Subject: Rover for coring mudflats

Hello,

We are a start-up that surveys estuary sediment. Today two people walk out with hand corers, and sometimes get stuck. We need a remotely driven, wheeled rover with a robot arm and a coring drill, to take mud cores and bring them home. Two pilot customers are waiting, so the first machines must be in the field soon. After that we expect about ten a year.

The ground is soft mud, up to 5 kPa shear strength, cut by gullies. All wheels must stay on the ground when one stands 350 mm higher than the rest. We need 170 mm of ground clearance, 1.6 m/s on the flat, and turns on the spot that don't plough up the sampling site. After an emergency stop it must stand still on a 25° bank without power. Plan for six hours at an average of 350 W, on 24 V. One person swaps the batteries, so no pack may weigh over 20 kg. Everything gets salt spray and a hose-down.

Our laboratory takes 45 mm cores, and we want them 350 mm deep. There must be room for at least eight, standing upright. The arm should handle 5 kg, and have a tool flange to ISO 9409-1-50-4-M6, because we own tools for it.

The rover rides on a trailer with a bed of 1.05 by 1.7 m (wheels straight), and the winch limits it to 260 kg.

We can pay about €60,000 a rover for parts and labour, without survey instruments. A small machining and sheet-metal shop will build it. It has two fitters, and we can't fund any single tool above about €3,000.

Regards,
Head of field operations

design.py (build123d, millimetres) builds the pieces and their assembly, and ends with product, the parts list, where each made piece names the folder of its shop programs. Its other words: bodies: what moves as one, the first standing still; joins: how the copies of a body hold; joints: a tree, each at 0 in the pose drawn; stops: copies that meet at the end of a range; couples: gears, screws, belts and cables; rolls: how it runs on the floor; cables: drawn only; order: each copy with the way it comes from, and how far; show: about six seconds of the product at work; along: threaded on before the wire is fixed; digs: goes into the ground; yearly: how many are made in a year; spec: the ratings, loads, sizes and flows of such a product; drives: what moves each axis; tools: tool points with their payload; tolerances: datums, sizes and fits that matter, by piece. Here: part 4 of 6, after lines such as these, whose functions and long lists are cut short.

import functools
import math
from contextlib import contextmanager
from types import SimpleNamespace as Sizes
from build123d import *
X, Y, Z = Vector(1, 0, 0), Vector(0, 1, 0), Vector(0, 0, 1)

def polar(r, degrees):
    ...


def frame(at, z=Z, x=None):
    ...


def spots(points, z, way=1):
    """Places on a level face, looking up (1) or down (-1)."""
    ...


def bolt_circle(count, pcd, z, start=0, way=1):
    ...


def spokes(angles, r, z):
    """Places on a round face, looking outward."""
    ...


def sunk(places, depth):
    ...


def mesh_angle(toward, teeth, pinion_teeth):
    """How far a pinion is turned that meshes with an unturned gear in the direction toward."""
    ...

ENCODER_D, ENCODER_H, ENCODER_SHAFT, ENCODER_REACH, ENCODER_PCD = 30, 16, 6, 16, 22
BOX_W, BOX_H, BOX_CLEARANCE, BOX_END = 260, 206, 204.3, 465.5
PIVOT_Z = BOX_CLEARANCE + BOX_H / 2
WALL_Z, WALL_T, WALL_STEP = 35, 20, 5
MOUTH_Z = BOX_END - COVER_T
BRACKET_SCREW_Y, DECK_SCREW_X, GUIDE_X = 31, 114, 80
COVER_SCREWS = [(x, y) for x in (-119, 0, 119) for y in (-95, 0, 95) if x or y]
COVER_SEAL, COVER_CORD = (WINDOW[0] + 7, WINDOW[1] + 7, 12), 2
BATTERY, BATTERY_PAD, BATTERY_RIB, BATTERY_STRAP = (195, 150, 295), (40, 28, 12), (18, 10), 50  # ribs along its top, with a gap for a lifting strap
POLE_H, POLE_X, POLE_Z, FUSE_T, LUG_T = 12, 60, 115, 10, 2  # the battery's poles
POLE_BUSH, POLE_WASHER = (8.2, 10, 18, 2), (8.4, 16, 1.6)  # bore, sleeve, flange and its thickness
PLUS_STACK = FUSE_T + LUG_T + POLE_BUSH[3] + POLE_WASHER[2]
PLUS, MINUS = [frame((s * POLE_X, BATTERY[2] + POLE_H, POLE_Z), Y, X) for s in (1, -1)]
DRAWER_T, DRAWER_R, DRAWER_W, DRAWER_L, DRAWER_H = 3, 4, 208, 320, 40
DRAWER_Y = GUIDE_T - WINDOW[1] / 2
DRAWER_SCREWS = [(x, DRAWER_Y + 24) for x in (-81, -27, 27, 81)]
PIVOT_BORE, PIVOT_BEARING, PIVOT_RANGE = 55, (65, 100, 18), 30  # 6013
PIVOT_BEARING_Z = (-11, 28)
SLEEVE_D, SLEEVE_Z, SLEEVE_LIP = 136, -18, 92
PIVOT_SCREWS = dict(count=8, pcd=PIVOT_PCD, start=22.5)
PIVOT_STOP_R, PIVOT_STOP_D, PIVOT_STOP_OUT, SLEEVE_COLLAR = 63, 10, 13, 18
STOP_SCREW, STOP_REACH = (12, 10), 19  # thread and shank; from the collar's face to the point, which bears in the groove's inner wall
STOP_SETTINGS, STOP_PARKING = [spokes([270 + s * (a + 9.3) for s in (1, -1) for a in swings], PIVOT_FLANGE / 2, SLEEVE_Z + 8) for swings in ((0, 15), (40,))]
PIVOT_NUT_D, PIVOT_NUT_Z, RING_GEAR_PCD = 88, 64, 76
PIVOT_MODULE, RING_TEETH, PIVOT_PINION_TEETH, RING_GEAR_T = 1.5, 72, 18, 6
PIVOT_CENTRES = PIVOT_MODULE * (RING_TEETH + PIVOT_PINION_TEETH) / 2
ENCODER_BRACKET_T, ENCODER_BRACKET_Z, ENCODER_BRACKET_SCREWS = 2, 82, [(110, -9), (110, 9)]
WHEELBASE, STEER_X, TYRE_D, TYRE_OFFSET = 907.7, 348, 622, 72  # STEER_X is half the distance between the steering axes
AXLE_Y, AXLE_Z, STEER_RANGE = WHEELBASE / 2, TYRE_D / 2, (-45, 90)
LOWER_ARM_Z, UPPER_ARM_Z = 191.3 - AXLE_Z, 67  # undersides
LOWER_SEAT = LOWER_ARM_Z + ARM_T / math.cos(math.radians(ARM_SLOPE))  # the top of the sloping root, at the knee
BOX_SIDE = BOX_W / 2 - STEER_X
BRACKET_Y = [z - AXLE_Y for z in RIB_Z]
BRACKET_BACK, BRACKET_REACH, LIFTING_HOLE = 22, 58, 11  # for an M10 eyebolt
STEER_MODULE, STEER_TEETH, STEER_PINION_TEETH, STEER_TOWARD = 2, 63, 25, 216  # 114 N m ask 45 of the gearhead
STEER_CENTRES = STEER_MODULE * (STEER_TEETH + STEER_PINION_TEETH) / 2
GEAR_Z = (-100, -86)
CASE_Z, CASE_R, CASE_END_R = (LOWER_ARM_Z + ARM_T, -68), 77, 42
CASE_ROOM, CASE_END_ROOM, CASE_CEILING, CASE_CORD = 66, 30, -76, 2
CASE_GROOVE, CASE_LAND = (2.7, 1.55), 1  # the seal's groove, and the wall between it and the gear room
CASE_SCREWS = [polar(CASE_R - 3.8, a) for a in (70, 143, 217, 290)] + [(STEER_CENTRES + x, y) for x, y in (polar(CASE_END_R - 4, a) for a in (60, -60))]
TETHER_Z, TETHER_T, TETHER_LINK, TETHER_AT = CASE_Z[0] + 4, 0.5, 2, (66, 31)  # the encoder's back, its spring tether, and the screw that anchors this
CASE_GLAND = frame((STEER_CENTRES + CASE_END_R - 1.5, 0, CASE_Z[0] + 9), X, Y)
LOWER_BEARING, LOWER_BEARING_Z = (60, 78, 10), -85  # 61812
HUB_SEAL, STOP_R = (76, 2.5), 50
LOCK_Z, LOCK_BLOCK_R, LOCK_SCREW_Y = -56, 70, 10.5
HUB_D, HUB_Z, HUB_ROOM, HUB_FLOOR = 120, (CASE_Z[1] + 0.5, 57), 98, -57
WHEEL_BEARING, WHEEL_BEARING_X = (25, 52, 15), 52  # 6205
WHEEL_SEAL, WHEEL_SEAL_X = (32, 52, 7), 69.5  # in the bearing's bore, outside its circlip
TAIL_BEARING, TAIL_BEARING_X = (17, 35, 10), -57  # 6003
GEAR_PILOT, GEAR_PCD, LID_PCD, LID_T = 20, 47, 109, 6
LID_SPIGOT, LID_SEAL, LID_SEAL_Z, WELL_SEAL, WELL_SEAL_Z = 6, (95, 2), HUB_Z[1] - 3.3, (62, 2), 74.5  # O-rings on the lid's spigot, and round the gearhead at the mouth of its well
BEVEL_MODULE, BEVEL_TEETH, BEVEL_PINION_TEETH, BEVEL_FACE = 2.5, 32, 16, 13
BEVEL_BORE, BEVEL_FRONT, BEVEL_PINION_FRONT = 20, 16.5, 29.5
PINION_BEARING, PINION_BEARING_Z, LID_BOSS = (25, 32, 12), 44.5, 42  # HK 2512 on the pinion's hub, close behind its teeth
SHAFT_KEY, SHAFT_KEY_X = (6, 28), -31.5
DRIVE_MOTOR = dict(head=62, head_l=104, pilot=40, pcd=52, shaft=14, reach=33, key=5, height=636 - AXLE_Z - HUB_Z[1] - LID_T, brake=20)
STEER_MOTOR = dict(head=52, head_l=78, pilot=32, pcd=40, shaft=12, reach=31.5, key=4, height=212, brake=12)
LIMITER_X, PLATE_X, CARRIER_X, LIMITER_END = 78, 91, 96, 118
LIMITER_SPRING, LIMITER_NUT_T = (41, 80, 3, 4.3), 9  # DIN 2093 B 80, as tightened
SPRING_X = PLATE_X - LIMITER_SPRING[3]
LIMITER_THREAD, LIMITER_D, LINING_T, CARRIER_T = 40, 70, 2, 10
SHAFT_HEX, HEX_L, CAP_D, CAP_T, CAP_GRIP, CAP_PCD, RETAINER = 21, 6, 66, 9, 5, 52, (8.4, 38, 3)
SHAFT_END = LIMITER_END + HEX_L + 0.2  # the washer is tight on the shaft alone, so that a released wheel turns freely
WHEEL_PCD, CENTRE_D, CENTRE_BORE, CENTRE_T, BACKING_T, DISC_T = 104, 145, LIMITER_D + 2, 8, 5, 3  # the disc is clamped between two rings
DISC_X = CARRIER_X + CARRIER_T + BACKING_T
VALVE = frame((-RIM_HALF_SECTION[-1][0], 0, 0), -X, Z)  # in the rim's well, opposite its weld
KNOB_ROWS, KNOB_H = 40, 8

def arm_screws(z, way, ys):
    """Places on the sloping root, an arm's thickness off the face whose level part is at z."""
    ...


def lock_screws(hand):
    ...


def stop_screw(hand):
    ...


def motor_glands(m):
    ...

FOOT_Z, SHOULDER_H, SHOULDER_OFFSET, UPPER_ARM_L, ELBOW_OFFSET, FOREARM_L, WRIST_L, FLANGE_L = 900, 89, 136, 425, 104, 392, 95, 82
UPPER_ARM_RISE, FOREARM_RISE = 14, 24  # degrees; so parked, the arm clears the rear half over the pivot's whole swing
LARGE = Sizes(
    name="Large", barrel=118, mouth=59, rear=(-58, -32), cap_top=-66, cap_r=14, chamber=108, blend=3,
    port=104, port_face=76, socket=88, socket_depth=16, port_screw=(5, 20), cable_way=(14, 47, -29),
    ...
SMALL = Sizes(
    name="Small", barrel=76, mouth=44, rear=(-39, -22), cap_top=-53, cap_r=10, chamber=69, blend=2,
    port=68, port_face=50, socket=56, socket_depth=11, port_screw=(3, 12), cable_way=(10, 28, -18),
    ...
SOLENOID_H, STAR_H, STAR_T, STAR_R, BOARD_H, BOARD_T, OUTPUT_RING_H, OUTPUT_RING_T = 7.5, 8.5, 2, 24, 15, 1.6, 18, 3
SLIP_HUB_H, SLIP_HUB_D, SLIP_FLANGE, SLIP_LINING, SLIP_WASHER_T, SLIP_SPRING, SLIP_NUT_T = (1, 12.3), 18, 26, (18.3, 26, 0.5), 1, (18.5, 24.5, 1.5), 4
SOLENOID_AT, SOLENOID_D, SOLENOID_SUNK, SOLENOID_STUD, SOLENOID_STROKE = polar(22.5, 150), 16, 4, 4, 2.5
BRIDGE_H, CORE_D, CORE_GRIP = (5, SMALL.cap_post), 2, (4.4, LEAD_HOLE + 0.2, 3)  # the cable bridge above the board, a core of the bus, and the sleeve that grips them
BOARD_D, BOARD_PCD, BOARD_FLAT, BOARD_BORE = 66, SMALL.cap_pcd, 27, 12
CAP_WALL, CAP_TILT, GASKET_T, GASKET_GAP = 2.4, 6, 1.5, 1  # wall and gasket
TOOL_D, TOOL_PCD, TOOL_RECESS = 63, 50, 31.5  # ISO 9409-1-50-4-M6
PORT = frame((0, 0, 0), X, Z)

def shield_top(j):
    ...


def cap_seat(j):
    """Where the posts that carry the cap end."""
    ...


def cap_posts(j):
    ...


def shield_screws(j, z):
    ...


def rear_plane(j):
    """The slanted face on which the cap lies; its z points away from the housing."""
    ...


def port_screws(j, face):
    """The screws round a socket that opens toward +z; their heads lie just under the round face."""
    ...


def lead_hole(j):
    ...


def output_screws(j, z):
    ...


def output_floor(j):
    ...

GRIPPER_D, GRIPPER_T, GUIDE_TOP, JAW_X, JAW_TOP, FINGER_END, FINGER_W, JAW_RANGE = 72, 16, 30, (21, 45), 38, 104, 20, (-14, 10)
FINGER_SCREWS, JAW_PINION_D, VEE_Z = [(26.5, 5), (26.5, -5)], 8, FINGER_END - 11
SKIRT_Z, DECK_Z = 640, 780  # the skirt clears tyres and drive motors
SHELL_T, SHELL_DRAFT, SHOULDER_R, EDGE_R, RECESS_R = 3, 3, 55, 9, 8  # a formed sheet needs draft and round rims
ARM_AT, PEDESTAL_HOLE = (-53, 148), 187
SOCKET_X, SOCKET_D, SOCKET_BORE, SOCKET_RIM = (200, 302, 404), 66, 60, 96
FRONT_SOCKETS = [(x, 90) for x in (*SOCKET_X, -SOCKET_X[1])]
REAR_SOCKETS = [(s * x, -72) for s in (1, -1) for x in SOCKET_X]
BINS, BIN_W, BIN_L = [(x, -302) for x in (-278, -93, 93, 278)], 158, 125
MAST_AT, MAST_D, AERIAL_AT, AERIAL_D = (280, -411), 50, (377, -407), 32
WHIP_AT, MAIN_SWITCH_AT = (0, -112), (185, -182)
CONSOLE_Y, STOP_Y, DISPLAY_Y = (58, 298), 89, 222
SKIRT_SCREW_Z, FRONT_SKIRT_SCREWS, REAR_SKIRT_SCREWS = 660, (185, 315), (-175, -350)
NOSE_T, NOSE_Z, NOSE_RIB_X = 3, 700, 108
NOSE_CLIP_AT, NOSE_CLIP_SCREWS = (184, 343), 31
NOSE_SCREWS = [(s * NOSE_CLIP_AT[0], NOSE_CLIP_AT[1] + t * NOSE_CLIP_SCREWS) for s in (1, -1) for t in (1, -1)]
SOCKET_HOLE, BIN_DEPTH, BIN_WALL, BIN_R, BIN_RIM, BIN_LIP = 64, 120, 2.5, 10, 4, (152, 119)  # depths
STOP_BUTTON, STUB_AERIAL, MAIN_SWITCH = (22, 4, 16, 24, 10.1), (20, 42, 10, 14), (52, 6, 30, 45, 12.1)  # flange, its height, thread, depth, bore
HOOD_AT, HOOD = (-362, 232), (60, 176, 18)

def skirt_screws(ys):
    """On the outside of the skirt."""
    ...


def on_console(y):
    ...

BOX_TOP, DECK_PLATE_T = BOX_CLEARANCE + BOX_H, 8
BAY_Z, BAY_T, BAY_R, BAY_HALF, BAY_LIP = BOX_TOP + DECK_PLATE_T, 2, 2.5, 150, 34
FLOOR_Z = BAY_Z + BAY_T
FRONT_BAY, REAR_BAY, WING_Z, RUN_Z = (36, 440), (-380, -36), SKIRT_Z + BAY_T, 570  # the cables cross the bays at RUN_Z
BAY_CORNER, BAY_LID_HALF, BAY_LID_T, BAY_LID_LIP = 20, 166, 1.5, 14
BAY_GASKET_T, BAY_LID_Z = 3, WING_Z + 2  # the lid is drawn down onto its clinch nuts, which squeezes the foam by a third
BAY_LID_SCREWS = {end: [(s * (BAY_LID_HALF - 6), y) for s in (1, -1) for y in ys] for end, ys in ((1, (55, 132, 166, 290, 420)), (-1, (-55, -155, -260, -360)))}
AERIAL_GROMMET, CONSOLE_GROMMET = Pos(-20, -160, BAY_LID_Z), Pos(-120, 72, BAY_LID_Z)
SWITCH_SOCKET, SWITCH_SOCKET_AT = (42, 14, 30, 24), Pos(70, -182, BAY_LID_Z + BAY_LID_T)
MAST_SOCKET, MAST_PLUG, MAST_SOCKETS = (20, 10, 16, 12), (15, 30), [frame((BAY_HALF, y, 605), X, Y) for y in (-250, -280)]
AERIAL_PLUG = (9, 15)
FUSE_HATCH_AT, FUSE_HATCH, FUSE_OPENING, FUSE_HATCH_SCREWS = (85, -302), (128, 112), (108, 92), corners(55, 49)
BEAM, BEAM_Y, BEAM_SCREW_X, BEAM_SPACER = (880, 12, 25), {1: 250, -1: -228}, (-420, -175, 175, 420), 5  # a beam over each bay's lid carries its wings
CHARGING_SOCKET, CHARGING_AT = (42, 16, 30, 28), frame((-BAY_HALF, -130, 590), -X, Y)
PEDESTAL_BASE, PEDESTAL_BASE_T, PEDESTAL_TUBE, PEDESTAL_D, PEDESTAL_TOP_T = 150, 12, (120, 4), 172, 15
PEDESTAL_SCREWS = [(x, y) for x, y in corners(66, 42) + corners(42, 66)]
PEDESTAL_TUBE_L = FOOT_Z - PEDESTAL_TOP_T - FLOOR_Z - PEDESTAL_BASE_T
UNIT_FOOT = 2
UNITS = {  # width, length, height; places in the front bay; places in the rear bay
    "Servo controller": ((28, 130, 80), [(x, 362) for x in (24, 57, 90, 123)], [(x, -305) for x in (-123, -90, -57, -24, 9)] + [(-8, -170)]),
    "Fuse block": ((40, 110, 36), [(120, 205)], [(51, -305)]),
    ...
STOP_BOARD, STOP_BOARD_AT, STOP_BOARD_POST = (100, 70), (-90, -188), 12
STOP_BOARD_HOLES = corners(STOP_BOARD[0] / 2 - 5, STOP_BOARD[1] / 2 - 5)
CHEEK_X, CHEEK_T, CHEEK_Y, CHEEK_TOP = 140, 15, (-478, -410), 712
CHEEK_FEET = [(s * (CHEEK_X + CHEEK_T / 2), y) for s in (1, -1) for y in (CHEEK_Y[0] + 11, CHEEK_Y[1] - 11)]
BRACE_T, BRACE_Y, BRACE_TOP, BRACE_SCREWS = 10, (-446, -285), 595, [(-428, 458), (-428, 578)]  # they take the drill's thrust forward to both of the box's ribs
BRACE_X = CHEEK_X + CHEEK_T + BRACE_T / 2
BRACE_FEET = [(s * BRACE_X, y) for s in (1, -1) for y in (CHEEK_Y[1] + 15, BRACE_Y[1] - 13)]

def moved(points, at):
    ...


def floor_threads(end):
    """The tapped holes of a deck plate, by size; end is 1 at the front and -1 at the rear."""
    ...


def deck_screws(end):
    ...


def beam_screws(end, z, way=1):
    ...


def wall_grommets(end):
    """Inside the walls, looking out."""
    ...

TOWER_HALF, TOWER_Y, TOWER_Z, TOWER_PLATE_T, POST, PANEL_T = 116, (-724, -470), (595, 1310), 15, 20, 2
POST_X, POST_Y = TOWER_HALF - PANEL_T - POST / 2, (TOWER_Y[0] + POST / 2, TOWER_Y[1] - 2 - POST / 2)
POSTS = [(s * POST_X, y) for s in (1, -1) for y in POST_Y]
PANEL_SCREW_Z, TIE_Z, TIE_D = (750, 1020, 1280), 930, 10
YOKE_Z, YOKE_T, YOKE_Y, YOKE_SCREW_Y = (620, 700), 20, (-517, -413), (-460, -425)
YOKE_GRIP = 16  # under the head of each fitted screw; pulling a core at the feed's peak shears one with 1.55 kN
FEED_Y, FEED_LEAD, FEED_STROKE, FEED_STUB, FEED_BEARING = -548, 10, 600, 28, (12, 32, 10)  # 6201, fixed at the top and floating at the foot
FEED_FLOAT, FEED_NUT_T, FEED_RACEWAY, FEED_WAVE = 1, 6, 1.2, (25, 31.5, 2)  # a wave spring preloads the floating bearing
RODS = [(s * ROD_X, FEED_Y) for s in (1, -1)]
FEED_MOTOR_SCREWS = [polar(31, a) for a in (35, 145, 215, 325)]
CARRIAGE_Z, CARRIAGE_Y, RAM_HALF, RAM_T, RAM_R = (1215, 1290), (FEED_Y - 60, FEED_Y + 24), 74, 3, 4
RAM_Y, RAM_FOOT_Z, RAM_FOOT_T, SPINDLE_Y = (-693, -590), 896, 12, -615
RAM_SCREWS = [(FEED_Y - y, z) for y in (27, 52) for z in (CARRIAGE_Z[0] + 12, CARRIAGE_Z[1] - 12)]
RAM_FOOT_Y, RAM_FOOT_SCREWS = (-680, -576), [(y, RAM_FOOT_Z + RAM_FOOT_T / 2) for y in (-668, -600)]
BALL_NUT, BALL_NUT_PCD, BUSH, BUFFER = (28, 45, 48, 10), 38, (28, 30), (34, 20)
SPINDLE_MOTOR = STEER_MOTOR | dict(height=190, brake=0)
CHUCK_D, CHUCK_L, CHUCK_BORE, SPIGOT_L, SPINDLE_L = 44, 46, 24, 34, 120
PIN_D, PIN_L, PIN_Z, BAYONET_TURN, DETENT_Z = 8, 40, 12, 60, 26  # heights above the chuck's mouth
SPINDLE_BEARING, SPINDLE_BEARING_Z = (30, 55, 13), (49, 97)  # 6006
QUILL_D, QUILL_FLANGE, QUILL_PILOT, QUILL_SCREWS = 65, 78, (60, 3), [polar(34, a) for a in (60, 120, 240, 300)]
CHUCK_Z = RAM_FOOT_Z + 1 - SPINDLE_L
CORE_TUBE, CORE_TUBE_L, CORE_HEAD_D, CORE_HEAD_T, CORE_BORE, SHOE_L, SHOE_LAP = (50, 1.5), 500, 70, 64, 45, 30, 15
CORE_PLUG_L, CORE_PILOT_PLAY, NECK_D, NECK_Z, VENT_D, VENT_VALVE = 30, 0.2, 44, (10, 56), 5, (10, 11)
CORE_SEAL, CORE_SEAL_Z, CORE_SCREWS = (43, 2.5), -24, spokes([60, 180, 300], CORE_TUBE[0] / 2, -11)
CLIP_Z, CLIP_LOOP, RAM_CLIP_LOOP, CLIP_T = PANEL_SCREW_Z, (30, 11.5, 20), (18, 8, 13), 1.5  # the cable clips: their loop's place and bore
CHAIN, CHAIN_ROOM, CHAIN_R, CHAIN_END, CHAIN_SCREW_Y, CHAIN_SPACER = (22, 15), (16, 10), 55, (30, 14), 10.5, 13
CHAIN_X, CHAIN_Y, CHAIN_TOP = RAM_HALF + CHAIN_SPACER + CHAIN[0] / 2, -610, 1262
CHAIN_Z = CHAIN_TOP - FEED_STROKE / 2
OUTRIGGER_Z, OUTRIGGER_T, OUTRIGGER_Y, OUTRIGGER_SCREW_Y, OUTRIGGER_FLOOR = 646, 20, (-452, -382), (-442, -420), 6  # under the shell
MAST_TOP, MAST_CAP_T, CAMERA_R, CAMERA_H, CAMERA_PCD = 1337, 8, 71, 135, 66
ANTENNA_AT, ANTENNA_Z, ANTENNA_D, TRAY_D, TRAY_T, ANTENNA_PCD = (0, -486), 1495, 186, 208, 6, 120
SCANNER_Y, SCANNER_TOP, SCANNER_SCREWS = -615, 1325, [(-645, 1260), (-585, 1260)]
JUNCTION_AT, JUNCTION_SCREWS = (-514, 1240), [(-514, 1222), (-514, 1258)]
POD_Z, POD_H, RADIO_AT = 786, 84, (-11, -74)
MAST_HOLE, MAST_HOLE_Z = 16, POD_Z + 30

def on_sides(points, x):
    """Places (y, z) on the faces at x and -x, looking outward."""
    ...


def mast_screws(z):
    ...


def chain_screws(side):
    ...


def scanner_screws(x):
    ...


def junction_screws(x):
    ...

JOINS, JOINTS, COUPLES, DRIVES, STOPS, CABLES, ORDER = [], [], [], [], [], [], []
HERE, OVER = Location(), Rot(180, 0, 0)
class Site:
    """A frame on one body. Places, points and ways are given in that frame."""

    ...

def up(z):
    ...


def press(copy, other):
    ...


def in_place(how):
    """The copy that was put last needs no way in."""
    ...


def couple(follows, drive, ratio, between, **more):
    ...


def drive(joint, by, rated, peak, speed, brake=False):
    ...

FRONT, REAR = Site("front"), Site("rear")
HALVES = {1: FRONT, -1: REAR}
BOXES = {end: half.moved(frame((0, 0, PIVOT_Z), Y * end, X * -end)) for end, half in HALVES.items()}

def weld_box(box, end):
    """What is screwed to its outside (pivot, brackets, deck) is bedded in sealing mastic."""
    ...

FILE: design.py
def join_boxes():
    front, rear = BOXES[1], BOXES[1].on("rear")
    weld_box(front, 1)
    with front.group("pivot sleeve", Z * -40):
        sleeve = front.put("Pivot sleeve")
        front.bearing(6013, up(PIVOT_BEARING_Z[0]), "rear", Z * 70)
        front.put("Outer spacer", up(PIVOT_BEARING_Z[0] + PIVOT_BEARING[2]), Z * 50)
        rear.put("Inner spacer", up(PIVOT_BEARING_Z[0] + PIVOT_BEARING[2]), Z * 50)
        front.bearing(6013, up(PIVOT_BEARING_Z[1]), "rear", Z * 30)
        front.put_each("Stop screw", STOP_PARKING, STOP_REACH + 3)
    front.screws("Cap", 8, 35, bolt_circle(z=WALL_Z + WALL_T, **PIVOT_SCREWS))
    with rear.group("rear box", Z * -100):
        weld_box(BOXES[-1], -1)
        with rear.group("pivot shaft", Z * 20):
            shaft = rear.put("Pivot shaft")
            pin = rear.put("Pivot stop pin", Pos(0, -PIVOT_STOP_R, -WALL_Z), Z * 40, press=shaft)
            rear.put("Pivot O-ring", up(SLEEVE_Z + 3.15), Z * 90)
        BOXES[-1].screws("Cap", 8, 35, bolt_circle(z=WALL_Z + WALL_T, **PIVOT_SCREWS))
    rear.put("Pivot nut", HERE, Z * 430)  # with a pin spanner and thread lock
    gear = rear.put("Ring gear", up(PIVOT_NUT_Z), Z * 410)
    rear.screws("Cap", 5, 14, bolt_circle(4, RING_GEAR_PCD, PIVOT_NUT_Z + RING_GEAR_T, 45))
    axis = front.moved(Pos(PIVOT_CENTRES, 0))
    with front.group("pivot encoder", Z * 30, X * -40, Z * 400):
        front.put("Encoder bracket")
        encoder = up(ENCODER_BRACKET_Z) * OVER
        axis.step([axis.place("Angle encoder", encoder), axis.on("pivot pinion").place("Angle encoder shaft", encoder)], Z * 25)
        axis.screws("Cap", 3, 8, bolt_circle(2, ENCODER_PCD, ENCODER_BRACKET_Z - ENCODER_BRACKET_T, 90, -1))
        turned = axis.on("pivot pinion").moved(up(PIVOT_NUT_Z) * Rot(0, 0, mesh_angle(0, RING_TEETH, PIVOT_PINION_TEETH)))
        pinion = turned.put("Encoder pinion", HERE, Z * -30)
        turned.screws("Set", 3, 6, spokes([0], ENCODER_SHAFT / 2 + 6, RING_GEAR_T + 4))
    front.screws("Cap", 6, 10, spots(ENCODER_BRACKET_SCREWS, WALL_Z + WALL_T + ENCODER_BRACKET_T), Z * 40, X * -40, Z * 380)
    front.joint("pivot", "rear", span=(-PIVOT_RANGE, PIVOT_RANGE), holds_by="load")
    axis.joint("pivot pinion", "pivot pinion")
    couple("pivot pinion", "pivot", -RING_TEETH / PIVOT_PINION_TEETH, [pinion, gear])
    STOPS.extend({"joint": "pivot", "at": s * PIVOT_RANGE, "between": [pin, sleeve]} for s in (1, -1))


TRAY = frame((0, DRAWER_Y, MOUTH_Z), Y, X)
PACK = TRAY * Pos(0, (DRAWER_L - BATTERY[2]) / 2, DRAWER_T)

def slide_in_battery(box):
    tray, pack = box.moved(TRAY), box.moved(PACK)
    with box.group(f"{box.body} drawer", Z * (DRAWER_L + 30)):
        drawer = tray.put("Drawer")
        tray.put_each("Clinch nut M5", [frame((x, DRAWER_T, y - DRAWER_Y), Y) for x, y in DRAWER_SCREWS], 5, press=drawer)
        tray.put_each("Battery pad", [frame((0, y, DRAWER_H - BATTERY_PAD[1] / 2 - 2), Y * s, X) for y, s in ((DRAWER_T, 1), (DRAWER_L - DRAWER_T, -1))], 50, glue=drawer)
        with box.group(f"{box.body} cover", Z * 20):
            box.put("End cover", up(MOUTH_Z))
            box.put("Cover O-ring", up(MOUTH_Z + 0.39 * COVER_CORD), Z * -10)
        box.screws("Sealing", 5, 12, spots(DRAWER_SCREWS, BOX_END))
        pack.put("Battery", HERE, Z * 200, rests=drawer)
        pack.put("Pole fuse", PLUS, Y * 10)
        for piece, z in (("Plus lug", FUSE_T), ("Pole bush", FUSE_T + LUG_T), ("Pole washer", PLUS_STACK - POLE_WASHER[2])):
            pack.put(piece, PLUS * up(z), Y * 15)
        pack.put("Plus boot", PLUS * up(PLUS_STACK), Y * 20, press=pack.screws("Pole", 8, 25, [PLUS * up(PLUS_STACK)]))
        pack.put("Cable lug", MINUS, Y * 10)
        pack.put("Minus boot", MINUS * Pos(0, 0, LUG_T) * Rot(0, 0, 180), Y * 20, press=pack.screws("Pole", 6, 10, [MINUS * up(LUG_T)]))
    box.screws("Sealing", 5, 12, spots(COVER_SCREWS, BOX_END))


def gear_motor(site, name, turning, *moves):
    """Gearhead, motor, shaft and brake of one bought gear motor; turning is the site of its shaft."""
    parts = [site.place(f"{name} gearhead"), site.place(f"{name} motor"), turning.place(f"{name} motor shaft")]
    return site.step(parts + ([site.place(f"{name} brake")] if name != "Spindle" else []), *moves)


def retain(site, m, reach):
    """A washer and a screw at the end of a gear motor's shaft."""
    site.put(f"Shaft washer M{m}", up(-reach - 0.5 - 1.5), Z * -70)
    site.screws("Cap", m, {4: 10, 5: 8}[m], spots([(0, 0)], -reach - 0.5 - 1.5, -1))


def build_hub(hub, name):
    axle = frame((0, 0, 0), X, Z) * Rot(0, 0, 180 / BEVEL_TEETH)
    fixed, shaft, face = hub.moved(axle), hub.moved(axle).on(f"{name} wheel"), HUB_Z[1] + LID_T
    housing = hub.put("Hub housing")
    fixed.bearing(6003, up(TAIL_BEARING_X), shaft.body, Z * -20)
    wheel = hub.on(shaft.body).put("Bevel wheel", axle, X * 5, Z * 110)
    with shaft.group(f"{name} wheel shaft", Z * 140):
        shaft.put("Wheel shaft")
        fixed.bearing(6205, up(WHEEL_BEARING_X), shaft.body, Z * -135)
        shaft.put("Shaft circlip 25", up(WHEEL_BEARING_X - 1.2), Z * -120)
        shaft.put("Wheel shaft key", frame((BEVEL_BORE / 2 - 3.5, 0, SHAFT_KEY_X), X, Z), X * 15)
    fixed.put("Bore circlip 52", up(WHEEL_BEARING_X + WHEEL_BEARING[2]), Z * 60)
    fixed.put("Wheel seal", up(WHEEL_SEAL_X), Z * 60, press=housing)
    shaft.put("Shaft circlip 17", up(TAIL_BEARING_X - 1), Z * -10)
    turning = hub.on(f"{name} bevel pinion").moved(up(face) * Rot(0, 0, 180))
    with hub.group(f"{name} drive", Z * 45):
        lid = hub.put("Hub lid")
        hub.put("Pinion bearing", up(PINION_BEARING_Z), Z * -20, press=lid)
        hub.put("Lid O-ring", up(LID_SEAL_Z), Z * -15)
        hub.put("Well O-ring", up(WELL_SEAL_Z), Z * 10)
        motor = gear_motor(hub.moved(up(face) * Rot(0, 0, 180)), "Drive", turning, Z * 55)
        hub.screws("Cap", 5, 20, bolt_circle(4, DRIVE_MOTOR["pcd"], HUB_Z[1] - LID_SPIGOT, 45, -1))
        pinion = turning.put("Bevel pinion", up(-face) * OVER, Z * -35)
        retain(turning, 5, DRIVE_MOTOR["reach"])
    hub.screws("Countersunk", 4, 16, bolt_circle(4, LID_PCD, face, 45))
    hub.joint(f"{name} wheel", shaft.body, X)
    hub.joint(f"{name} bevel pinion", turning.body)
    couple(f"{name} bevel pinion", f"{name} wheel", BEVEL_TEETH / BEVEL_PINION_TEETH, [pinion, wheel])
    drive(f"{name} wheel", motor[::2], 25, 150, 354, True)  # 250 W at 8380 rpm are 0.285 N m; x 71 x 2 x 0.63 make 25.5 at the wheel; the peak is the limiter's
    return lid, shaft


def fit_wheel(shaft, name):
    with shaft.group(f"{name} limiter", Z * 50):
        shaft.put("Limiter hub")
        shaft.put("Friction lining", up(CARRIER_X + CARRIER_T), Z * -40)
        shaft.put("Wheel carrier", up(CARRIER_X), Z * -40)
        with shaft.group(f"{name} pressure plate", Z * -40):
            plate = shaft.put("Pressure plate", up(PLATE_X))
            shaft.put("Plate lining", up(CARRIER_X - LINING_T), Z * 10, glue=plate)
        shaft.put("Disc spring", up(SPRING_X), Z * -40)
        shaft.put("Limiter nut", up(SPRING_X - LIMITER_NUT_T), Z * -40)
    shaft.put("Clutch cap", up(LIMITER_END), Z * 20)
    shaft.fitted_screws(5, bolt_circle(2, CAP_PCD, LIMITER_END + CAP_GRIP, 45))
    shaft.screws("Cap", 5, 14, bolt_circle(2, CAP_PCD, LIMITER_END + CAP_GRIP, 135))
    shaft.put("Hub washer", up(SHAFT_END), Z * 10)
    shaft.screws("Cap", 8, 16, [up(SHAFT_END + RETAINER[2])])
    shaft.put("Wheel backing ring", up(DISC_X - BACKING_T), Z * 30)
    middle = shaft.moved(up(TYRE_OFFSET))
    with shaft.group(f"{name} disc wheel", Z * 110):
        rim = middle.put("Rim")
        middle.put("Wheel disc", HERE, Z * 30, weld=rim)
        middle.put_each("Tyre valve", [VALVE], 36)
        middle.put_each("Panel nut M8", [VALVE * up(-3.1) * OVER], 33)
        tyre = middle.put("Tyre", Rot(0, 0, -180 / KNOB_ROWS - 180 / BEVEL_TEETH), Z * -70, press=rim)  # levered on, and seated by its air
    shaft.put("Wheel centre", up(DISC_X + DISC_T), Z * 20)
    shaft.screws("Countersunk", 10, 25, bolt_circle(4, WHEEL_PCD, DISC_X + DISC_T + CENTRE_T))
    return tyre


def build_corner(name, side, end):
    hand = side * end
    handed = "right" if hand > 0 else "left"
    corner = HALVES[end].moved(frame((side * STEER_X, end * AXLE_Y, AXLE_Z), Z, X * side))
    case, hub, ys = corner.moved(Rot(0, 0, STEER_TOWARD * hand)), corner.on(f"{name} hub"), [y * hand for y in BRACKET_Y]
    for y in ys:
        corner.put("Arm bracket", Pos(0, y), X * 30)
    corner.screws("Cap", 8, 40, [frame((BOX_SIDE + BRACKET_BACK, y, PIVOT_Z - AXLE_Z + s * BRACKET_SCREW_Y), X) for y in ys for s in (1, -1)])
    beside = case.moved(Pos(STEER_CENTRES, 0, CASE_Z[1]))
    turn = mesh_angle(STEER_TOWARD * hand, STEER_TEETH, STEER_PINION_TEETH) - STEER_TOWARD * hand
    turning = beside.on(f"{name} steering pinion").moved(Rot(0, 0, turn))
    with corner.group(f"{name} corner", Z * -25, X * 300):
        case.put("Steering case")
        case.bearing(61812, up(LOWER_BEARING_Z), hub.body, Z * -40)
        case.put("Hub O-ring", up(CASE_Z[1] - 0.2 * HUB_SEAL[1]), Z * 10)
        case.screws("Cap", 5, 8, stop_screw(hand))
        with hub.group(f"{name} hub", Z * 30):
            lid, shaft = build_hub(hub, name)
        with hub.group(f"{name} steering gear", Z * -45):
            gear = hub.put("Steering gear")
            encoder = up(TETHER_Z + ENCODER_H)
            corner.step([case.place("Angle encoder", encoder), hub.place("Angle encoder shaft", encoder)], Z * -30)
            hub.screws("Set", 3, 6, spokes([30, 120], ENCODER_SHAFT / 2 + 6, LOWER_BEARING_Z + 5))
        hub.screws("Cap", 6, 20, bolt_circle(6, GEAR_PCD, GEAR_Z[0] + 7, 0, -1))
        motor = gear_motor(beside, "Steering", turning, Z * 400)  # its face is bedded in flange sealant, which shuts the case round the pilot and the four screws
        beside.screws("Cap", 5, 14, bolt_circle(4, STEER_MOTOR["pcd"], CASE_CEILING - CASE_Z[1], 45, -1))
        pinion = turning.put("Steering pinion", up(-CASE_Z[1]), Z * -40)
        retain(turning, 4, STEER_MOTOR["reach"])
        case.put("Encoder tether", up(TETHER_Z - TETHER_T), Z * -10)
        case.screws("Button", 3, 6, bolt_circle(2, ENCODER_PCD, TETHER_Z - TETHER_T, 90, -1) + spots([TETHER_AT], TETHER_Z - TETHER_T, -1))
        case.put("Case O-ring", up(CASE_Z[0] + CASE_GROOVE[1] / 2), Z * -10)
        corner.put(f"Lower wheel arm {handed}", HERE, Z * -40)
        case.screws("Countersunk", 5, 20, spots(CASE_SCREWS, LOWER_ARM_Z, -1))
        case.put_each("Cable gland", [CASE_GLAND], 15)
        lock = corner.moved(Rot(0, 0, 180))
        lock.put("Lock block", HERE, X * 80)
        case.screws("Cap", 4, 30, sunk(lock_screws(hand), CASE_Z[1] - LOCK_Z - 9))
        plunger = frame((LOCK_BLOCK_R + 8, 0, LOCK_Z), X)
        lock.step([lock.place("Lock plunger", plunger), lock.place("Lock plunger pin", plunger)], X * 60)
    corner.screws("Countersunk", 8, 25, arm_screws(LOWER_SEAT, -1, ys))
    with corner.group(f"{name} upper bearing", Z * 300):
        cup = corner.put("Bearing cup")
        press(corner.bearing(61816, up(UPPER_ARM_Z), hub.body, Z * -20, seat=cup), lid)
    arm = corner.put(f"Upper wheel arm {handed}", HERE, Z * 300)
    corner.screws("Countersunk", 8, 25, arm_screws(UPPER_ARM_Z, 1, ys))
    corner.put("Cup bedding", glue=[cup, arm])
    in_place("poured")
    beside.put_each("Cable gland", motor_glands(STEER_MOTOR), 15)
    hub.moved(up(HUB_Z[1] + LID_T) * Rot(0, 0, 180)).put_each("Cable gland", motor_glands(DRIVE_MOTOR), 15)
    corner.joint(f"{name} steering", hub.body, Z * hand, STEER_RANGE)
    beside.joint(f"{name} steering pinion", turning.body, Z * hand)
    couple(f"{name} steering pinion", f"{name} steering", -STEER_TEETH / STEER_PINION_TEETH, [pinion, gear])
    drive(f"{name} steering", motor[::2], 21, 114, 200, True)
    return Sizes(corner=corner, case=case, hub=hub, side=side, end=end, hand=hand, wheel=[f"{name} wheel", fit_wheel(shaft, name)])


join_boxes()
CORNERS = {f"{half.body} {hand}": build_corner(f"{half.body} {hand}", side, end) for end, half in HALVES.items() for side, hand in ((1, "right"), (-1, "left"))}
for box in BOXES.values():
    slide_in_battery(box)


# ---------------------------------------------------------------- Upper works
def panel_unit(site, names, nut, thick):
    site.step([site.place(name) for name in names], Z * 80)
    site.put(nut, up(-thick) * OVER, Z * -60)


def fit_bay(end):
    half, name = HALVES[end], HALVES[end].body.capitalize()
    with half.group(f"{half.body} deck", Z * 300):
        half.put(f"{name} deck plate", up(BOX_TOP))
        if end < 0:
            half.step([half.place("Tower cheek", Pos(s * (CHEEK_X + CHEEK_T / 2), 0)) for s in (1, -1)], Z * 20)
            half.screws("Countersunk", 8, 25, spots(CHEEK_FEET, BOX_TOP, -1))
            half.step([half.place("Tower brace", Pos(s * BRACE_X, 0)) for s in (1, -1)], Z * 20)
            half.screws("Countersunk", 6, 25, spots(BRACE_FEET, BOX_TOP, -1))
            half.screws("Button", 8, 30, on_sides(BRACE_SCREWS, BRACE_X + BRACE_T / 2))
    half.screws("Countersunk", 6, 25, spots(deck_screws(end), BAY_Z))
    with half.group(f"{half.body} bay", Z * 300):
        bay = half.put(f"{name} bay")
        half.put_each("Clinch nut M4", [q * OVER for q in sunk(skirt_screws(FRONT_SKIRT_SCREWS if end > 0 else REAR_SKIRT_SCREWS), SHELL_T + BAY_T)], 10, press=bay)
        half.put_each("Clinch nut M4", beam_screws(end, SKIRT_Z, -1), 10, press=bay)
        half.put_each("Clinch nut M4", spots(BAY_LID_SCREWS[end], WING_Z), 10, press=bay)
        (y0, y1), x = FRONT_BAY if end > 0 else REAR_BAY, BAY_HALF - BAY_T
        half.put_each("Bay corner", [Pos(*at) * Rot(0, 0, 90 * k) for k, at in enumerate(((-x, y0 + BAY_T), (x, y0 + BAY_T), (x, y1 - BAY_T), (-x, y1 - BAY_T)))], 230, glue=bay)
        for grommet, place in wall_grommets(end):
            half.put_each(grommet, [place], 15, press=bay)
        if end < 0:
            for place in MAST_SOCKETS:
                panel_unit(half.moved(place), ["Mast socket"], "Panel nut M16", BAY_T)
    for unit, (size, *bays) in UNITS.items():
        if bays[end < 0]:
            half.put_each(unit, spots(bays[end < 0], FLOOR_Z), 300)
    half.screws("Cap", 4, 10, spots(floor_threads(end)[4], FLOOR_Z + UNIT_FOOT))
    if end < 0:
        holes = moved(STOP_BOARD_HOLES, STOP_BOARD_AT)
        half.put_each(f"Standoff {STOP_BOARD_POST}", spots(holes, FLOOR_Z), 10)
        half.put("Stop board", Pos(*STOP_BOARD_AT, FLOOR_Z + STOP_BOARD_POST), Z * 300)
        half.screws("Button", 3, 6, spots(holes, FLOOR_Z + STOP_BOARD_POST + BOARD_T))
        panel_unit(half.moved(CHARGING_AT), ["Charging socket"], "Panel nut M30", BAY_T)


def fit_pedestal():
    site = FRONT.moved(Pos(*ARM_AT, FLOOR_Z))
    with site.group("pedestal", Z * 300):
        base = site.put("Pedestal base")
        column = site.put("Pedestal tube", up(PEDESTAL_BASE_T), Z * 20, weld=base)
        top = site.put("Pedestal top", up(PEDESTAL_BASE_T + PEDESTAL_TUBE_L), Z * 20, weld=column)
    for x, y in PEDESTAL_SCREWS:
        site.screws("Cap", 6, 20, spots([(x, y)], PEDESTAL_BASE_T), Z * 280, Vector(x, y) / 2, Z * 210)
    FRONT.put("Pedestal collar", Pos(*ARM_AT, DECK_Z), Z * 150, glue=top)
    return column


def close_bay(end):
    half, name = HALVES[end], HALVES[end].body.capitalize()
    half.put(f"{name} bay gasket", up((WING_Z + BAY_LID_Z - BAY_GASKET_T) / 2), Z * 1100, glue=f"{name} bay-1")
    if end > 0:
        half.put("Pedestal grommet", Pos(*ARM_AT, BAY_LID_Z), press=PEDESTAL)
        in_place("opened")
        with half.group("pedestal lid", Y * -12, Z * 20, Y * -100, Z * 600):
            lid = half.put("Pedestal lid")
            half.put("Console grommet", CONSOLE_GROMMET, Z * 15, press=lid)
            for side in ("Right", "Left"):
                half.put(f"{side} lid seal", Pos(0, ARM_AT[1], BAY_LID_Z), Y * 15, glue=lid)
        half.put("Front lid", HERE, Y * 12, Z * 20, Y * 350)
    else:
        with half.group("rear lid", Z * 1100):
            lid, hatch = half.put("Rear lid"), half.moved(Pos(*FUSE_HATCH_AT, BAY_LID_Z + BAY_LID_T))
            half.put("Aerial grommet", AERIAL_GROMMET, Z * 15, press=lid)
            panel_unit(half.moved(SWITCH_SOCKET_AT), ["Switch socket"], "Panel nut M30", BAY_LID_T)
            hatch.put_each("Clinch nut M4", spots(FUSE_HATCH_SCREWS, 0), 10, press=lid)
            hatch.put("Hatch gasket", up((BAY_LID_Z - WING_Z - BAY_GASKET_T) / 2), Z * 10, glue=lid)
            hatch.put("Fuse hatch", up(BAY_LID_Z - WING_Z), Z * 10)
            hatch.screws("Button", 4, 10, spots(FUSE_HATCH_SCREWS, BAY_LID_Z - WING_Z + BAY_T))
    half.screws("Button", 4, 10, spots(BAY_LID_SCREWS[end], BAY_LID_Z + BAY_LID_T))
    half.put_each("Beam spacer", beam_screws(end, WING_Z), 10)
    half.put("Bay beam", frame((0, BEAM_Y[end], WING_Z + BEAM_SPACER + BEAM[2] / 2), X, Y), Z * 40)
    half.screws("Cap", 4, 35, beam_screws(end, WING_Z + BEAM_SPACER + BEAM[2]))


def core_tube(site, name, *moves):
    """The site's origin is on the tube's upper end."""
    with site.group(name, *moves):
        head = site.put("Core head")
        site.put("Vent valve", up(-CORE_PLUG_L), Z * -15, press=head)
        site.put("Bayonet pin", frame((0, -PIN_L / 2, CORE_HEAD_T + PIN_Z), Y), Y * PIN_L, press=head)
        site.put("Core O-ring", up(CORE_SEAL_Z), Z * -15)
        barrel = site.put("Core tube", up(-CORE_TUBE_L), Z * -40)
        site.screws("Button", 5, 12, CORE_SCREWS)
        shoe = site.put("Cutting shoe", up(-CORE_TUBE_L), Z * -30, glue=barrel)
    return [barrel, shoe, head]


def build_spindle(ram):
    mount, quill = ram.moved(Pos(0, SPINDLE_Y, RAM_FOOT_Z + RAM_FOOT_T)), ram.moved(Pos(0, SPINDLE_Y, CHUCK_Z))
    chuck, (low, high) = quill.on("spindle"), SPINDLE_BEARING_Z
    ram.put("Ram foot")
    motor = gear_motor(mount, "Spindle", mount.on("spindle"), Z * 50)
    mount.screws("Cap", 5, 14, bolt_circle(4, SPINDLE_MOTOR["pcd"], QUILL_PILOT[1] + 0.5 - RAM_FOOT_T, 45, -1))
    mount.put_each("Cable gland", motor_glands(SPINDLE_MOTOR), 15)
    with quill.group("spindle housing", Z * -40):
        housing = quill.put("Spindle housing")
        rings = [quill.bearing(6006, up(z), "spindle", Z * way, seat=housing) for z, way in ((low, -20), (high, 30))]
        chuck.put("Chuck", HERE, Z * -80, press=rings)
        chuck.put("Shaft circlip 30", up(high + SPINDLE_BEARING[2]), Z * 15)
        detent = chuck.put_each("Ball plunger", spokes([0], CHUCK_BORE / 2 + 0.1, DETENT_Z), 15)[0]
    mount.screws("Cap", 5, 20, spots(QUILL_SCREWS, 0), Z * SPINDLE_MOTOR["height"])
    mount.joint("spindle", "spindle", -Z)
    return chuck, detent, motor


def build_tower():
    (z0, z1), top = TOWER_Z, TOWER_Z[1] + TOWER_PLATE_T
    feed, ram = REAR.moved(Pos(0, FEED_Y)), Site("ram")
    with REAR.group("tower", Y * -200):
        floor = REAR.put("Tower floor", frame((0, 0, z0), -Z, -X))
        feed.put("Wave spring", up(z0 - FEED_FLOAT - FEED_BEARING[2] - FEED_WAVE[2]), Z * 20)
        for name, y in zip(("Rear post", "Front post"), POST_Y):
            REAR.put_each(name, [frame((s * POST_X, y, 0), Z, X * s) for s in (1, -1)], 20)
        REAR.screws("Countersunk", 6, 25, spots(POSTS, z0 - TOWER_PLATE_T, -1))
        REAR.put_each("Guide rod", spots(RODS, 0), 20)
        REAR.screws("Countersunk", 6, 25, spots(RODS, z0 - TOWER_PLATE_T, -1))
        REAR.put_each("Buffer ring", spots(RODS, z0), z1 - z0 + 10, glue=floor)
        with ram.group("ram", Z * 760):
            carriage = ram.put("Carriage")
            ram.put_each("Linear bush", spots(RODS, CARRIAGE_Z[0] + BUSH[1] + 0.5, -1) + spots(RODS, CARRIAGE_Z[1] - BUSH[1] - 0.5), 40, glue=carriage)
            screw = REAR.step([ram.place("Ball nut", Pos(0, FEED_Y, CARRIAGE_Z[0])), feed.on("feed screw").place("Ball screw")], Z * -150)
            ram.moved(Pos(0, FEED_Y)).screws("Cap", 5, 20, bolt_circle(4, BALL_NUT_PCD, CARRIAGE_Z[0] - BALL_NUT[3], 45, -1))
            press(feed.bearing(6201, up(z0 - FEED_FLOAT - FEED_BEARING[2]), "feed screw", Z * -20), screw[1])
            ram.put("Ram", HERE, Y * -200)
            with ram.group("spindle", Z * -230):
                chuck, detent, motor = build_spindle(ram)
            screws = on_sides(RAM_SCREWS + RAM_FOOT_SCREWS, RAM_HALF)
            clip = screws.pop(2)
            ram.put_each("Ram clip", [clip * Rot(0, 0, 180)], 20)
            ram.screws("Button", 5, 12, screws + sunk([clip], -CLIP_T))
        buffers = REAR.put_each("Buffer ring", spots(RODS, z1 - BUFFER[1]), 40)
        with REAR.group("tower top", Z * 60):
            roof = REAR.put("Tower plate", up(z1))
            REAR.put("Antenna post", Pos(*ANTENNA_AT, top), Z * 20)
            REAR.screws("Cap", 8, 35, spots([ANTENNA_AT], z1, -1))
        JOINS.extend([ring, roof, "glue"] for ring in buffers)
        REAR.screws("Countersunk", 6, 25, spots(POSTS, top))
        press(feed.bearing(6201, up(top - FEED_BEARING[2]), "feed screw", Z * 45), screw[1])
        feed.on("feed screw").put("Feed screw nut", up(top), Z * 35)
        feed_motor = feed.step([feed.place("Feed motor", up(top)), feed.on("feed screw").place("Feed motor output", up(top))], Z * 200)
        feed.screws("Cap", 4, 16, spots(FEED_MOTOR_SCREWS, top + 6))
        clips = [frame((POST_X - POST / 2, POST_Y[1], z), -X, Y) for z in CLIP_Z]
        REAR.put_each("Cable clip", clips, 10)
        REAR.screws("Button", 4, 10, sunk(clips, -CLIP_T))
        REAR.put("Tower tie", frame((0, POST_Y[0], TIE_Z), X), Y * -30)
        loop = REAR.moved(Pos(CHAIN_X, CHAIN_Y, CHAIN_Z))
        moving, fixed = ram.moved(Pos(CHAIN_X, CHAIN_Y - CHAIN_R, CHAIN_TOP)), loop.moved(Pos(0, CHAIN_R))
        moving.put_each("Chain spacer", [p * up(CHAIN_SPACER) * OVER for p in chain_screws(-1)], 50)
        REAR.step([moving.place("Chain end"), fixed.place("Chain end"), loop.on("chain loop").place("Chain bend")], X * 50)
        moving.screws("Button", 4, 30, sunk(chain_screws(-1), -CHAIN_SPACER - RAM_T), Z * 150)
        fixed.put_each("Beam spacer", chain_screws(1), 20)
        REAR.put("Door panel", Pos(PANEL_T / 2 - TOWER_HALF, 0), X * -20)
        with REAR.group("scanner panel", X * 20):
            REAR.put("Tower panel", Pos(TOWER_HALF - PANEL_T / 2, 0))
            scanner, junction = REAR.moved(Pos(TOWER_HALF, SCANNER_Y, SCANNER_TOP)), REAR.moved(Pos(TOWER_HALF, *JUNCTION_AT))
            scanner.put("Scanner hood", HERE, X * 20)
            scanner.put("Laser scanner", HERE, Z * -130, X * 20)
            scanner.screws("Button", 5, 12, scanner_screws(-PANEL_T))
            scanner.put("Scanner lid", up(-2), Z * 10)
            scanner.screws("Button", 5, 12, spots([(23, 0)], 0))
            junction.put("Junction box", HERE, X * 20)
            junction.screws("Button", 4, 10, junction_screws(-PANEL_T))
        REAR.screws("Button", 4, 10, on_sides([(y, z) for y in POST_Y for z in PANEL_SCREW_Z], TOWER_HALF))
        REAR.screws("Button", 4, 30, on_sides([(POST_Y[0], TIE_Z)], TOWER_HALF))
        fixed.screws("Button", 4, 16, sunk(chain_screws(1), -BEAM_SPACER - PANEL_T))
        REAR.step([REAR.place("Tower yoke", up(z)) for z in YOKE_Z], Y * 70)
        REAR.fitted_screws(6, on_sides([(POST_Y[1], z) for z in YOKE_Z], TOWER_HALF + YOKE_GRIP))
    REAR.screws("Button", 8, 30, on_sides([(y, z) for y in YOKE_SCREW_Y for z in YOKE_Z], CHEEK_X + CHEEK_T))
    REAR.put("Outrigger", HERE, X * 20, Z * 100)
    REAR.screws("Cap", 8, 35, [frame((CHEEK_X, y, OUTRIGGER_Z + OUTRIGGER_T / 2), -X) for y in OUTRIGGER_SCREW_Y])
    corer = core_tube(chuck.moved(up(-CORE_HEAD_T)), "corer", Z * -(SPIGOT_L + 6), X * -160)  # the way by which the arm brings it
    ORDER[-1]["turn"] = {"at": chuck.point(0, 0, 0), "axis": chuck.way(-Z), "angle": BAYONET_TURN}
    JOINS.append([corer[2], detent, "snap"])
    feed.joint("feed", "ram", -Z, (0, FEED_STROKE), "slide")
    feed.joint("feed screw", "feed screw")
    couple("feed screw", "feed", 360 / FEED_LEAD, screw[::-1], unit=True)
    loop.joint("chain loop", "chain loop", -Z, (0, FEED_STROKE / 2), "slide")
    COUPLES.append({"follows": "chain loop", "drive": "feed", "ratio": 0.5, "cable": True})
    drive("feed", feed_motor, 800, 1600, 50, True)  # at the nut; the controller holds the tube's downward thrust to 800 N, as 1000 would lift the rear wheels
    drive("spindle", motor[::2], 15, 30, 360)
    return corer


def rack_tubes(half, places, sockets):
    for at, socket_copy in zip(places, sockets):
        if abs(at[0]) == SOCKET_X[-1]:
            JOINS.append([core_tube(half.moved(Pos(*at, DECK_Z + 4)), f"core tube in {socket_copy}", Z * 540)[2], socket_copy, "rests"])


def fit_front_shell():
    """Each half lifts off its lip and goes out sideways, with the arm in place."""
    for side, hand in ((-1, "left"), (1, "right")):
        own = lambda points: [q for q in points if q[0] * side > 0]
        with FRONT.group(f"front shell {hand}", Z * 45, X * side * 560):
            shell = FRONT.put(f"Front shell {hand}")
            FRONT.put_each("Bonding nut", spots(own(NOSE_SCREWS), DECK_Z - SHELL_T, -1), 15, glue=shell)
            sockets = FRONT.put_each("Tube socket", spots(own(FRONT_SOCKETS), DECK_Z), 160, glue=shell)
            if side < 0:
                FRONT.put_each("Display", [on_console(DISPLAY_Y)], 20, glue=shell)
                FRONT.put("Display hood", Pos(*HOOD_AT, DECK_Z), Z * 20, glue=shell)
                panel_unit(FRONT.moved(on_console(STOP_Y)), ["Stop button", "Stop button head"], "Panel nut M16", SHELL_T)
        rack_tubes(FRONT, own(FRONT_SOCKETS), sockets)
    FRONT.screws("Button", 4, 10, skirt_screws(FRONT_SKIRT_SCREWS))
    FRONT.put("Nose panel", HERE, Vector(0, 40, 60))
    FRONT.put_each("Nose clip", spots([(s * NOSE_CLIP_AT[0], NOSE_CLIP_AT[1]) for s in (1, -1)], DECK_Z + NOSE_T), 10)
    FRONT.screws("Button", 5, 16, spots(NOSE_SCREWS, DECK_Z + NOSE_T + 4))


def fit_rear_shell():
    with REAR.group("rear shell", Z * 800):
        shell = REAR.put("Rear shell")
        panel_unit(REAR.moved(Pos(*WHIP_AT, DECK_Z)), ["Stub aerial"], "Panel nut M10", SHELL_T)
        panel_unit(REAR.moved(Pos(*MAIN_SWITCH_AT, DECK_Z)), ["Main switch", "Main switch knob"], "Panel nut M30", SHELL_T)
    REAR.screws("Button", 4, 10, skirt_screws(REAR_SKIRT_SCREWS))
    REAR.put("Switch plug", SWITCH_SOCKET_AT * up(SWITCH_SOCKET[1]), Z * 25, Y * -120, Z * 150)
    REAR.put("Aerial plug", Pos(*WHIP_AT, DECK_Z - STUB_AERIAL[3] - AERIAL_PLUG[1]), Z * -10, Vector(50, -190), Z * 100)
    rack_tubes(REAR, REAR_SOCKETS, REAR.put_each("Tube socket", spots(REAR_SOCKETS, DECK_Z), 160, glue=shell))
    for place, rim in zip(spots(BINS, DECK_Z), REAR.put_each("Bin frame", spots(BINS, DECK_Z), 10, glue=shell)):
        REAR.put("Sample bin", place, Z * (BIN_DEPTH + 10), rests=rim)

def fit_instruments():
    floor, mast, antenna = OUTRIGGER_Z + OUTRIGGER_FLOOR, REAR.moved(Pos(*MAST_AT)), REAR.moved(Pos(*ANTENNA_AT, ANTENNA_Z))
    with mast.group("mast", Z * 150):
        pole = mast.put("Camera mast", up(floor))
        mast.put("Mast foot", up(floor), Z * -40, glue=pole)
        with mast.group("radio pod", Z * 600):
            pod = mast.put("Radio pod", up(POD_Z))
            mast.put("Radio", Pos(*RADIO_AT, POD_Z + POD_H - 3), Z * -100, glue=pod)
        mast.put_each("Mast grommet", spokes([270], MAST_D / 2 - 4, MAST_HOLE_Z), 12, Z * -60, press=pole)
        with mast.group("camera", Z * 40):
            cap = mast.put("Mast cap", up(MAST_TOP))
            mast.put("Panoramic camera", up(MAST_TOP + MAST_CAP_T), Z * 10)
            mast.screws("Cap", 4, 16, bolt_circle(3, CAMERA_PCD, MAST_TOP, 0, -1))
    JOINS.extend([pole, other, "glue"] for other in (pod, cap))
    mast.screws("Cap", 5, 14, mast_screws(OUTRIGGER_Z), Z * -100, Y * -450)
    REAR.put_each("Mast plug", sunk(MAST_SOCKETS, -MAST_SOCKET[1]), 20, Z * -100, Y * 150, X * 150, Z * -400)
    REAR.put("Aerial", Pos(*AERIAL_AT, OUTRIGGER_Z + OUTRIGGER_T), Z * 150)
    antenna.put("Antenna tray", HERE, Z * 20)
    antenna.screws("Countersunk", 8, 25, [up(TRAY_T)])
    antenna.put("Satellite antenna", up(TRAY_T), Z * 20)
    antenna.screws("Button", 5, 12, bolt_circle(3, ANTENNA_PCD, 0, 0, -1))


for end in HALVES:
    fit_bay(end)
PEDESTAL = fit_pedestal()
CORER = build_tower()
for end in HALVES:
    close_bay(end)
fit_rear_shell()
fit_instruments()


# ---------------------------------------------------------------- The arm, joint by joint
REDUCTION = 100
UPPER_WAY, FOREARM_WAY = Vector(0, *polar(1, 180 - UPPER_ARM_RISE)), Vector(0, *polar(1, FOREARM_RISE))
BASE = Vector(*ARM_AT, FOOT_Z + SHOULDER_H)
SHOULDER = BASE - X * SHOULDER_OFFSET
ELBOW_AT = SHOULDER + UPPER_WAY * UPPER_ARM_L
WRIST_1 = ELBOW_AT + X * ELBOW_OFFSET + FOREARM_WAY * FOREARM_L
WRIST_2 = WRIST_1 - X * WRIST_L
WRIST_3 = WRIST_2 + FOREARM_WAY * WRIST_L
TOOL = Site("hand", frame(WRIST_3 - X * FLANGE_L, -X, FOREARM_WAY))
ELBOW_SITE = Site("forearm", frame(ELBOW_AT + X * ELBOW_OFFSET, -X, FOREARM_WAY))


def arm_joint(j, at, z, port, clock, housing, output, axis, housing_moves):
    """clock is the way of the output flange's x."""
    return Sizes(j=j, site=Site(housing, frame(at, z, port)), output=Site(output, frame(at, z, clock)), axis=axis, housing_moves=housing_moves)


ARM = {
    "base": arm_joint(LARGE, BASE, -Z, -X, -X, "shoulder link", "front", -1, True),
    "shoulder": arm_joint(LARGE, SHOULDER, X, UPPER_WAY, Z, "upper arm", "shoulder link", -1, True),
    "elbow": arm_joint(LARGE, ELBOW_AT, X, -UPPER_WAY, FOREARM_WAY, "upper arm", "forearm", 1, False),
    "wrist 1": arm_joint(SMALL, WRIST_1, -X, -FOREARM_WAY, FOREARM_WAY, "forearm", "first wrist link", -1, False),
    "wrist 2": arm_joint(SMALL, WRIST_2, FOREARM_WAY, X, X, "first wrist link", "second wrist link", 1, False),
    "wrist 3": arm_joint(SMALL, WRIST_3, -X, -FOREARM_WAY, FOREARM_WAY, "second wrist link", "hand", 1, False),
}


def close_cap(site, j):
    site.put(f"{j.name} gasket", Location(rear_plane(j)) * up((GASKET_GAP - GASKET_T) / 2), Z * -70)
    site.put(f"{j.name} cap", HERE, Z * -50)
    site.screws("Cap", 3, 8, spots(cap_posts(j), cap_seat(j) - 3, -1))


def build_joint(name):
    a = ARM[name]
    j, site, output, rotor = a.j, a.site, a.output, a.site.on(f"{name} rotor")
    size, top = j.name, shield_top(j)
    housing = site.put(f"{size} housing")
    site.put(f"{size} bearing spring", up(j.front_z + j.front_bearing[2]), Z * -80)
    stator = site.put(f"{size} stator", HERE, Z * -80, glue=housing)
    with rotor.group(f"{name} rotor", Z * -120):
        shaft = rotor.put(f"{size} rotor shaft")
        magnets = rotor.put(f"{size} rotor", HERE, Z * -60, glue=shaft)
        front_ring = site.bearing(BEARING_NAMES[j.front_bearing], up(j.front_z), rotor.body, Z * 50)
    with site.group(f"{name} end shield", Z * -50):
        shield = site.put(f"{size} end shield")
        site.bearing(BEARING_NAMES[j.rear_bearing], up(j.rear_z - j.rear_bearing[2]), rotor.body, Z * 15, seat=shield)
        site.put("Lead grommet", Pos(*lead_hole(j), top), Z * -12, press=shield)
        brake = site.moved(spots([SOLENOID_AT], top, -1)[0])
        solenoid = brake.step([brake.place("Brake solenoid"), brake.on(f"{name} brake").place("Brake solenoid pin")], Z * 10)
    site.screws("Cap", *j.shield_screw, shield_screws(j, top))
    slip, washer_h = rotor.moved(up(top) * OVER), STAR_H - SLIP_LINING[2] - SLIP_WASHER_T
    spring_h = washer_h - SLIP_SPRING[2]
    with slip.group(f"{name} slip hub", Z * 30):
        hub = slip.put("Slip hub")
        for piece, h in (("Slip lining", STAR_H + STAR_T), ("Brake star", STAR_H), ("Slip lining", STAR_H - SLIP_LINING[2]), ("Slip washer", washer_h),
                         (f"{size} slip spring", spring_h), ("Slip nut", spring_h - SLIP_NUT_T)):
            slip.put(piece, up(h), Z * -15)
        slip.put("Code disc", up(SLIP_HUB_H[1]), Z * 5, glue=hub)
    reducer = site.step([site.place(f"{size} flexspline"), output.place(f"{size} circular spline"), rotor.place(f"{size} wave generator")], Z * 50)
    JOINS.extend([[hub, shaft, "glue"], [reducer[2], shaft, "glue"], [front_ring, shaft, "press"]])
    site.screws("Reducer", *j.ring_screw, bolt_circle(8, j.ring_pcd, j.seat + j.ring_h, 22.5))
    with output.group(f"{name} output", Z * 120):
        flange = output.put(f"{size} output flange")
        output.put(f"{size} O-ring", up(j.output_z - 0.3 + 0.65 * j.seal[1]), Z * -15)
        pipe = output.put(f"{size} cable tube", up(top - OUTPUT_RING_H - OUTPUT_RING_T), Z * -15, glue=flange)
        output.put("Tube liner", up(output_floor(j)), Z * 30, press=pipe)
    output.screws("Reducer", *j.output_screw, output_screws(j, output_floor(j)))
    site.put_each(f"Standoff {BOARD_H}", bolt_circle(3, BOARD_PCD, top, 60, -1), 30)
    board = site.moved(up(top - BOARD_H - BOARD_T) * OVER)
    with board.group(f"{name} board", Z * 30):
        board.put("Tube bush", HERE, Z * 10, glue=board.put("Drive board", up(-BOARD_T)))
    output.put("Output magnet ring", up(top - OUTPUT_RING_H - OUTPUT_RING_T), Z * -20, glue=pipe)  # a weak grade: the ring pulls off to free the board
    board.put_each(f"Standoff {SMALL.cap_post}", spots(cap_posts(SMALL), 0), 35)
    with board.group(f"{name} cable bridge", Z * 30):
        board.put("Core grip", up(BRIDGE_H[0]), Z * 10, press=board.put("Cable bridge"))
    if j is LARGE:  # in a small joint the cap holds the bridge down
        posts = spots(cap_posts(SMALL)[::2], BRIDGE_H[1])
        board.put_each("Washer M3", posts, 10)
        board.screws("Button", 3, 6, sunk(posts, -0.5))
        site.put_each(f"Standoff {j.cap_post}", spots(cap_posts(j), top, -1), 35)
    close_cap(site, j)
    fixed, moving = (output, site) if a.housing_moves else (site, output)
    fixed.joint(name, moving.body, Z * a.axis, (-360, 360))
    site.joint(f"{name} rotor", rotor.body, Z * a.axis)
    brake.joint(f"{name} brake", f"{name} brake", Z, (0, SOLENOID_STROKE), "slide")
    drive(f"{name} brake", solenoid, 0.12, 2, 100)  # across the open stroke: at the lasting 2 W, and in the pulse of 32 W that draws the pin in
    couple(f"{name} rotor", name, -REDUCTION if a.housing_moves else REDUCTION, [reducer[2], reducer[0 if a.housing_moves else 1]], unit=True)
    drive(name, [stator, magnets], *((108, 150) if j is LARGE else (11, 28)), 180, True)


def plug_in(name, socket_site, face):
    """Screws a joint's output, or a tube's adapter, into a socket."""
    socket_site.screws("Countersunk", *ARM[name].j.port_screw, port_screws(ARM[name].j, face))


def port_of(name):
    return ARM[name].site.moved(PORT)


def build_gripper():
    TOOL.put("Tool dowel", Pos(TOOL_PCD / 2, 0, -10), Z * 20, press="Tool flange-1")
    jaws = [TOOL.on("first jaw"), TOOL.on("second jaw").moved(Rot(0, 0, 180))]
    unit = TOOL.step([TOOL.place("Gripper"), TOOL.on("jaw pinion").place("Gripper pinion")] + [jaw.place("Gripper jaw") for jaw in jaws], Z * 20)
    TOOL.screws("Cap", 6, 20, bolt_circle(4, TOOL_PCD, GRIPPER_T - 5, 45))
    for jaw in jaws:
        jaw.put("Gripper finger", HERE, Z * 20)
        jaw.screws("Cap", 4, 35, spots(FINGER_SCREWS, FINGER_END - 36))
        jaw.on("hand").joint(jaw.body, jaw.body, X, JAW_RANGE, "slide")
    TOOL.joint("jaw pinion", "jaw pinion")
    turn = -round(math.degrees(2 / JAW_PINION_D), 3)  # degrees a millimetre
    couple("jaw pinion", "first jaw", turn, unit[1:3], unit=True)
    couple("second jaw", "jaw pinion", 1 / turn, [unit[3], unit[1]], unit=True)
    drive("first jaw", [unit[0], unit[2]], 120, 235, 40, True)
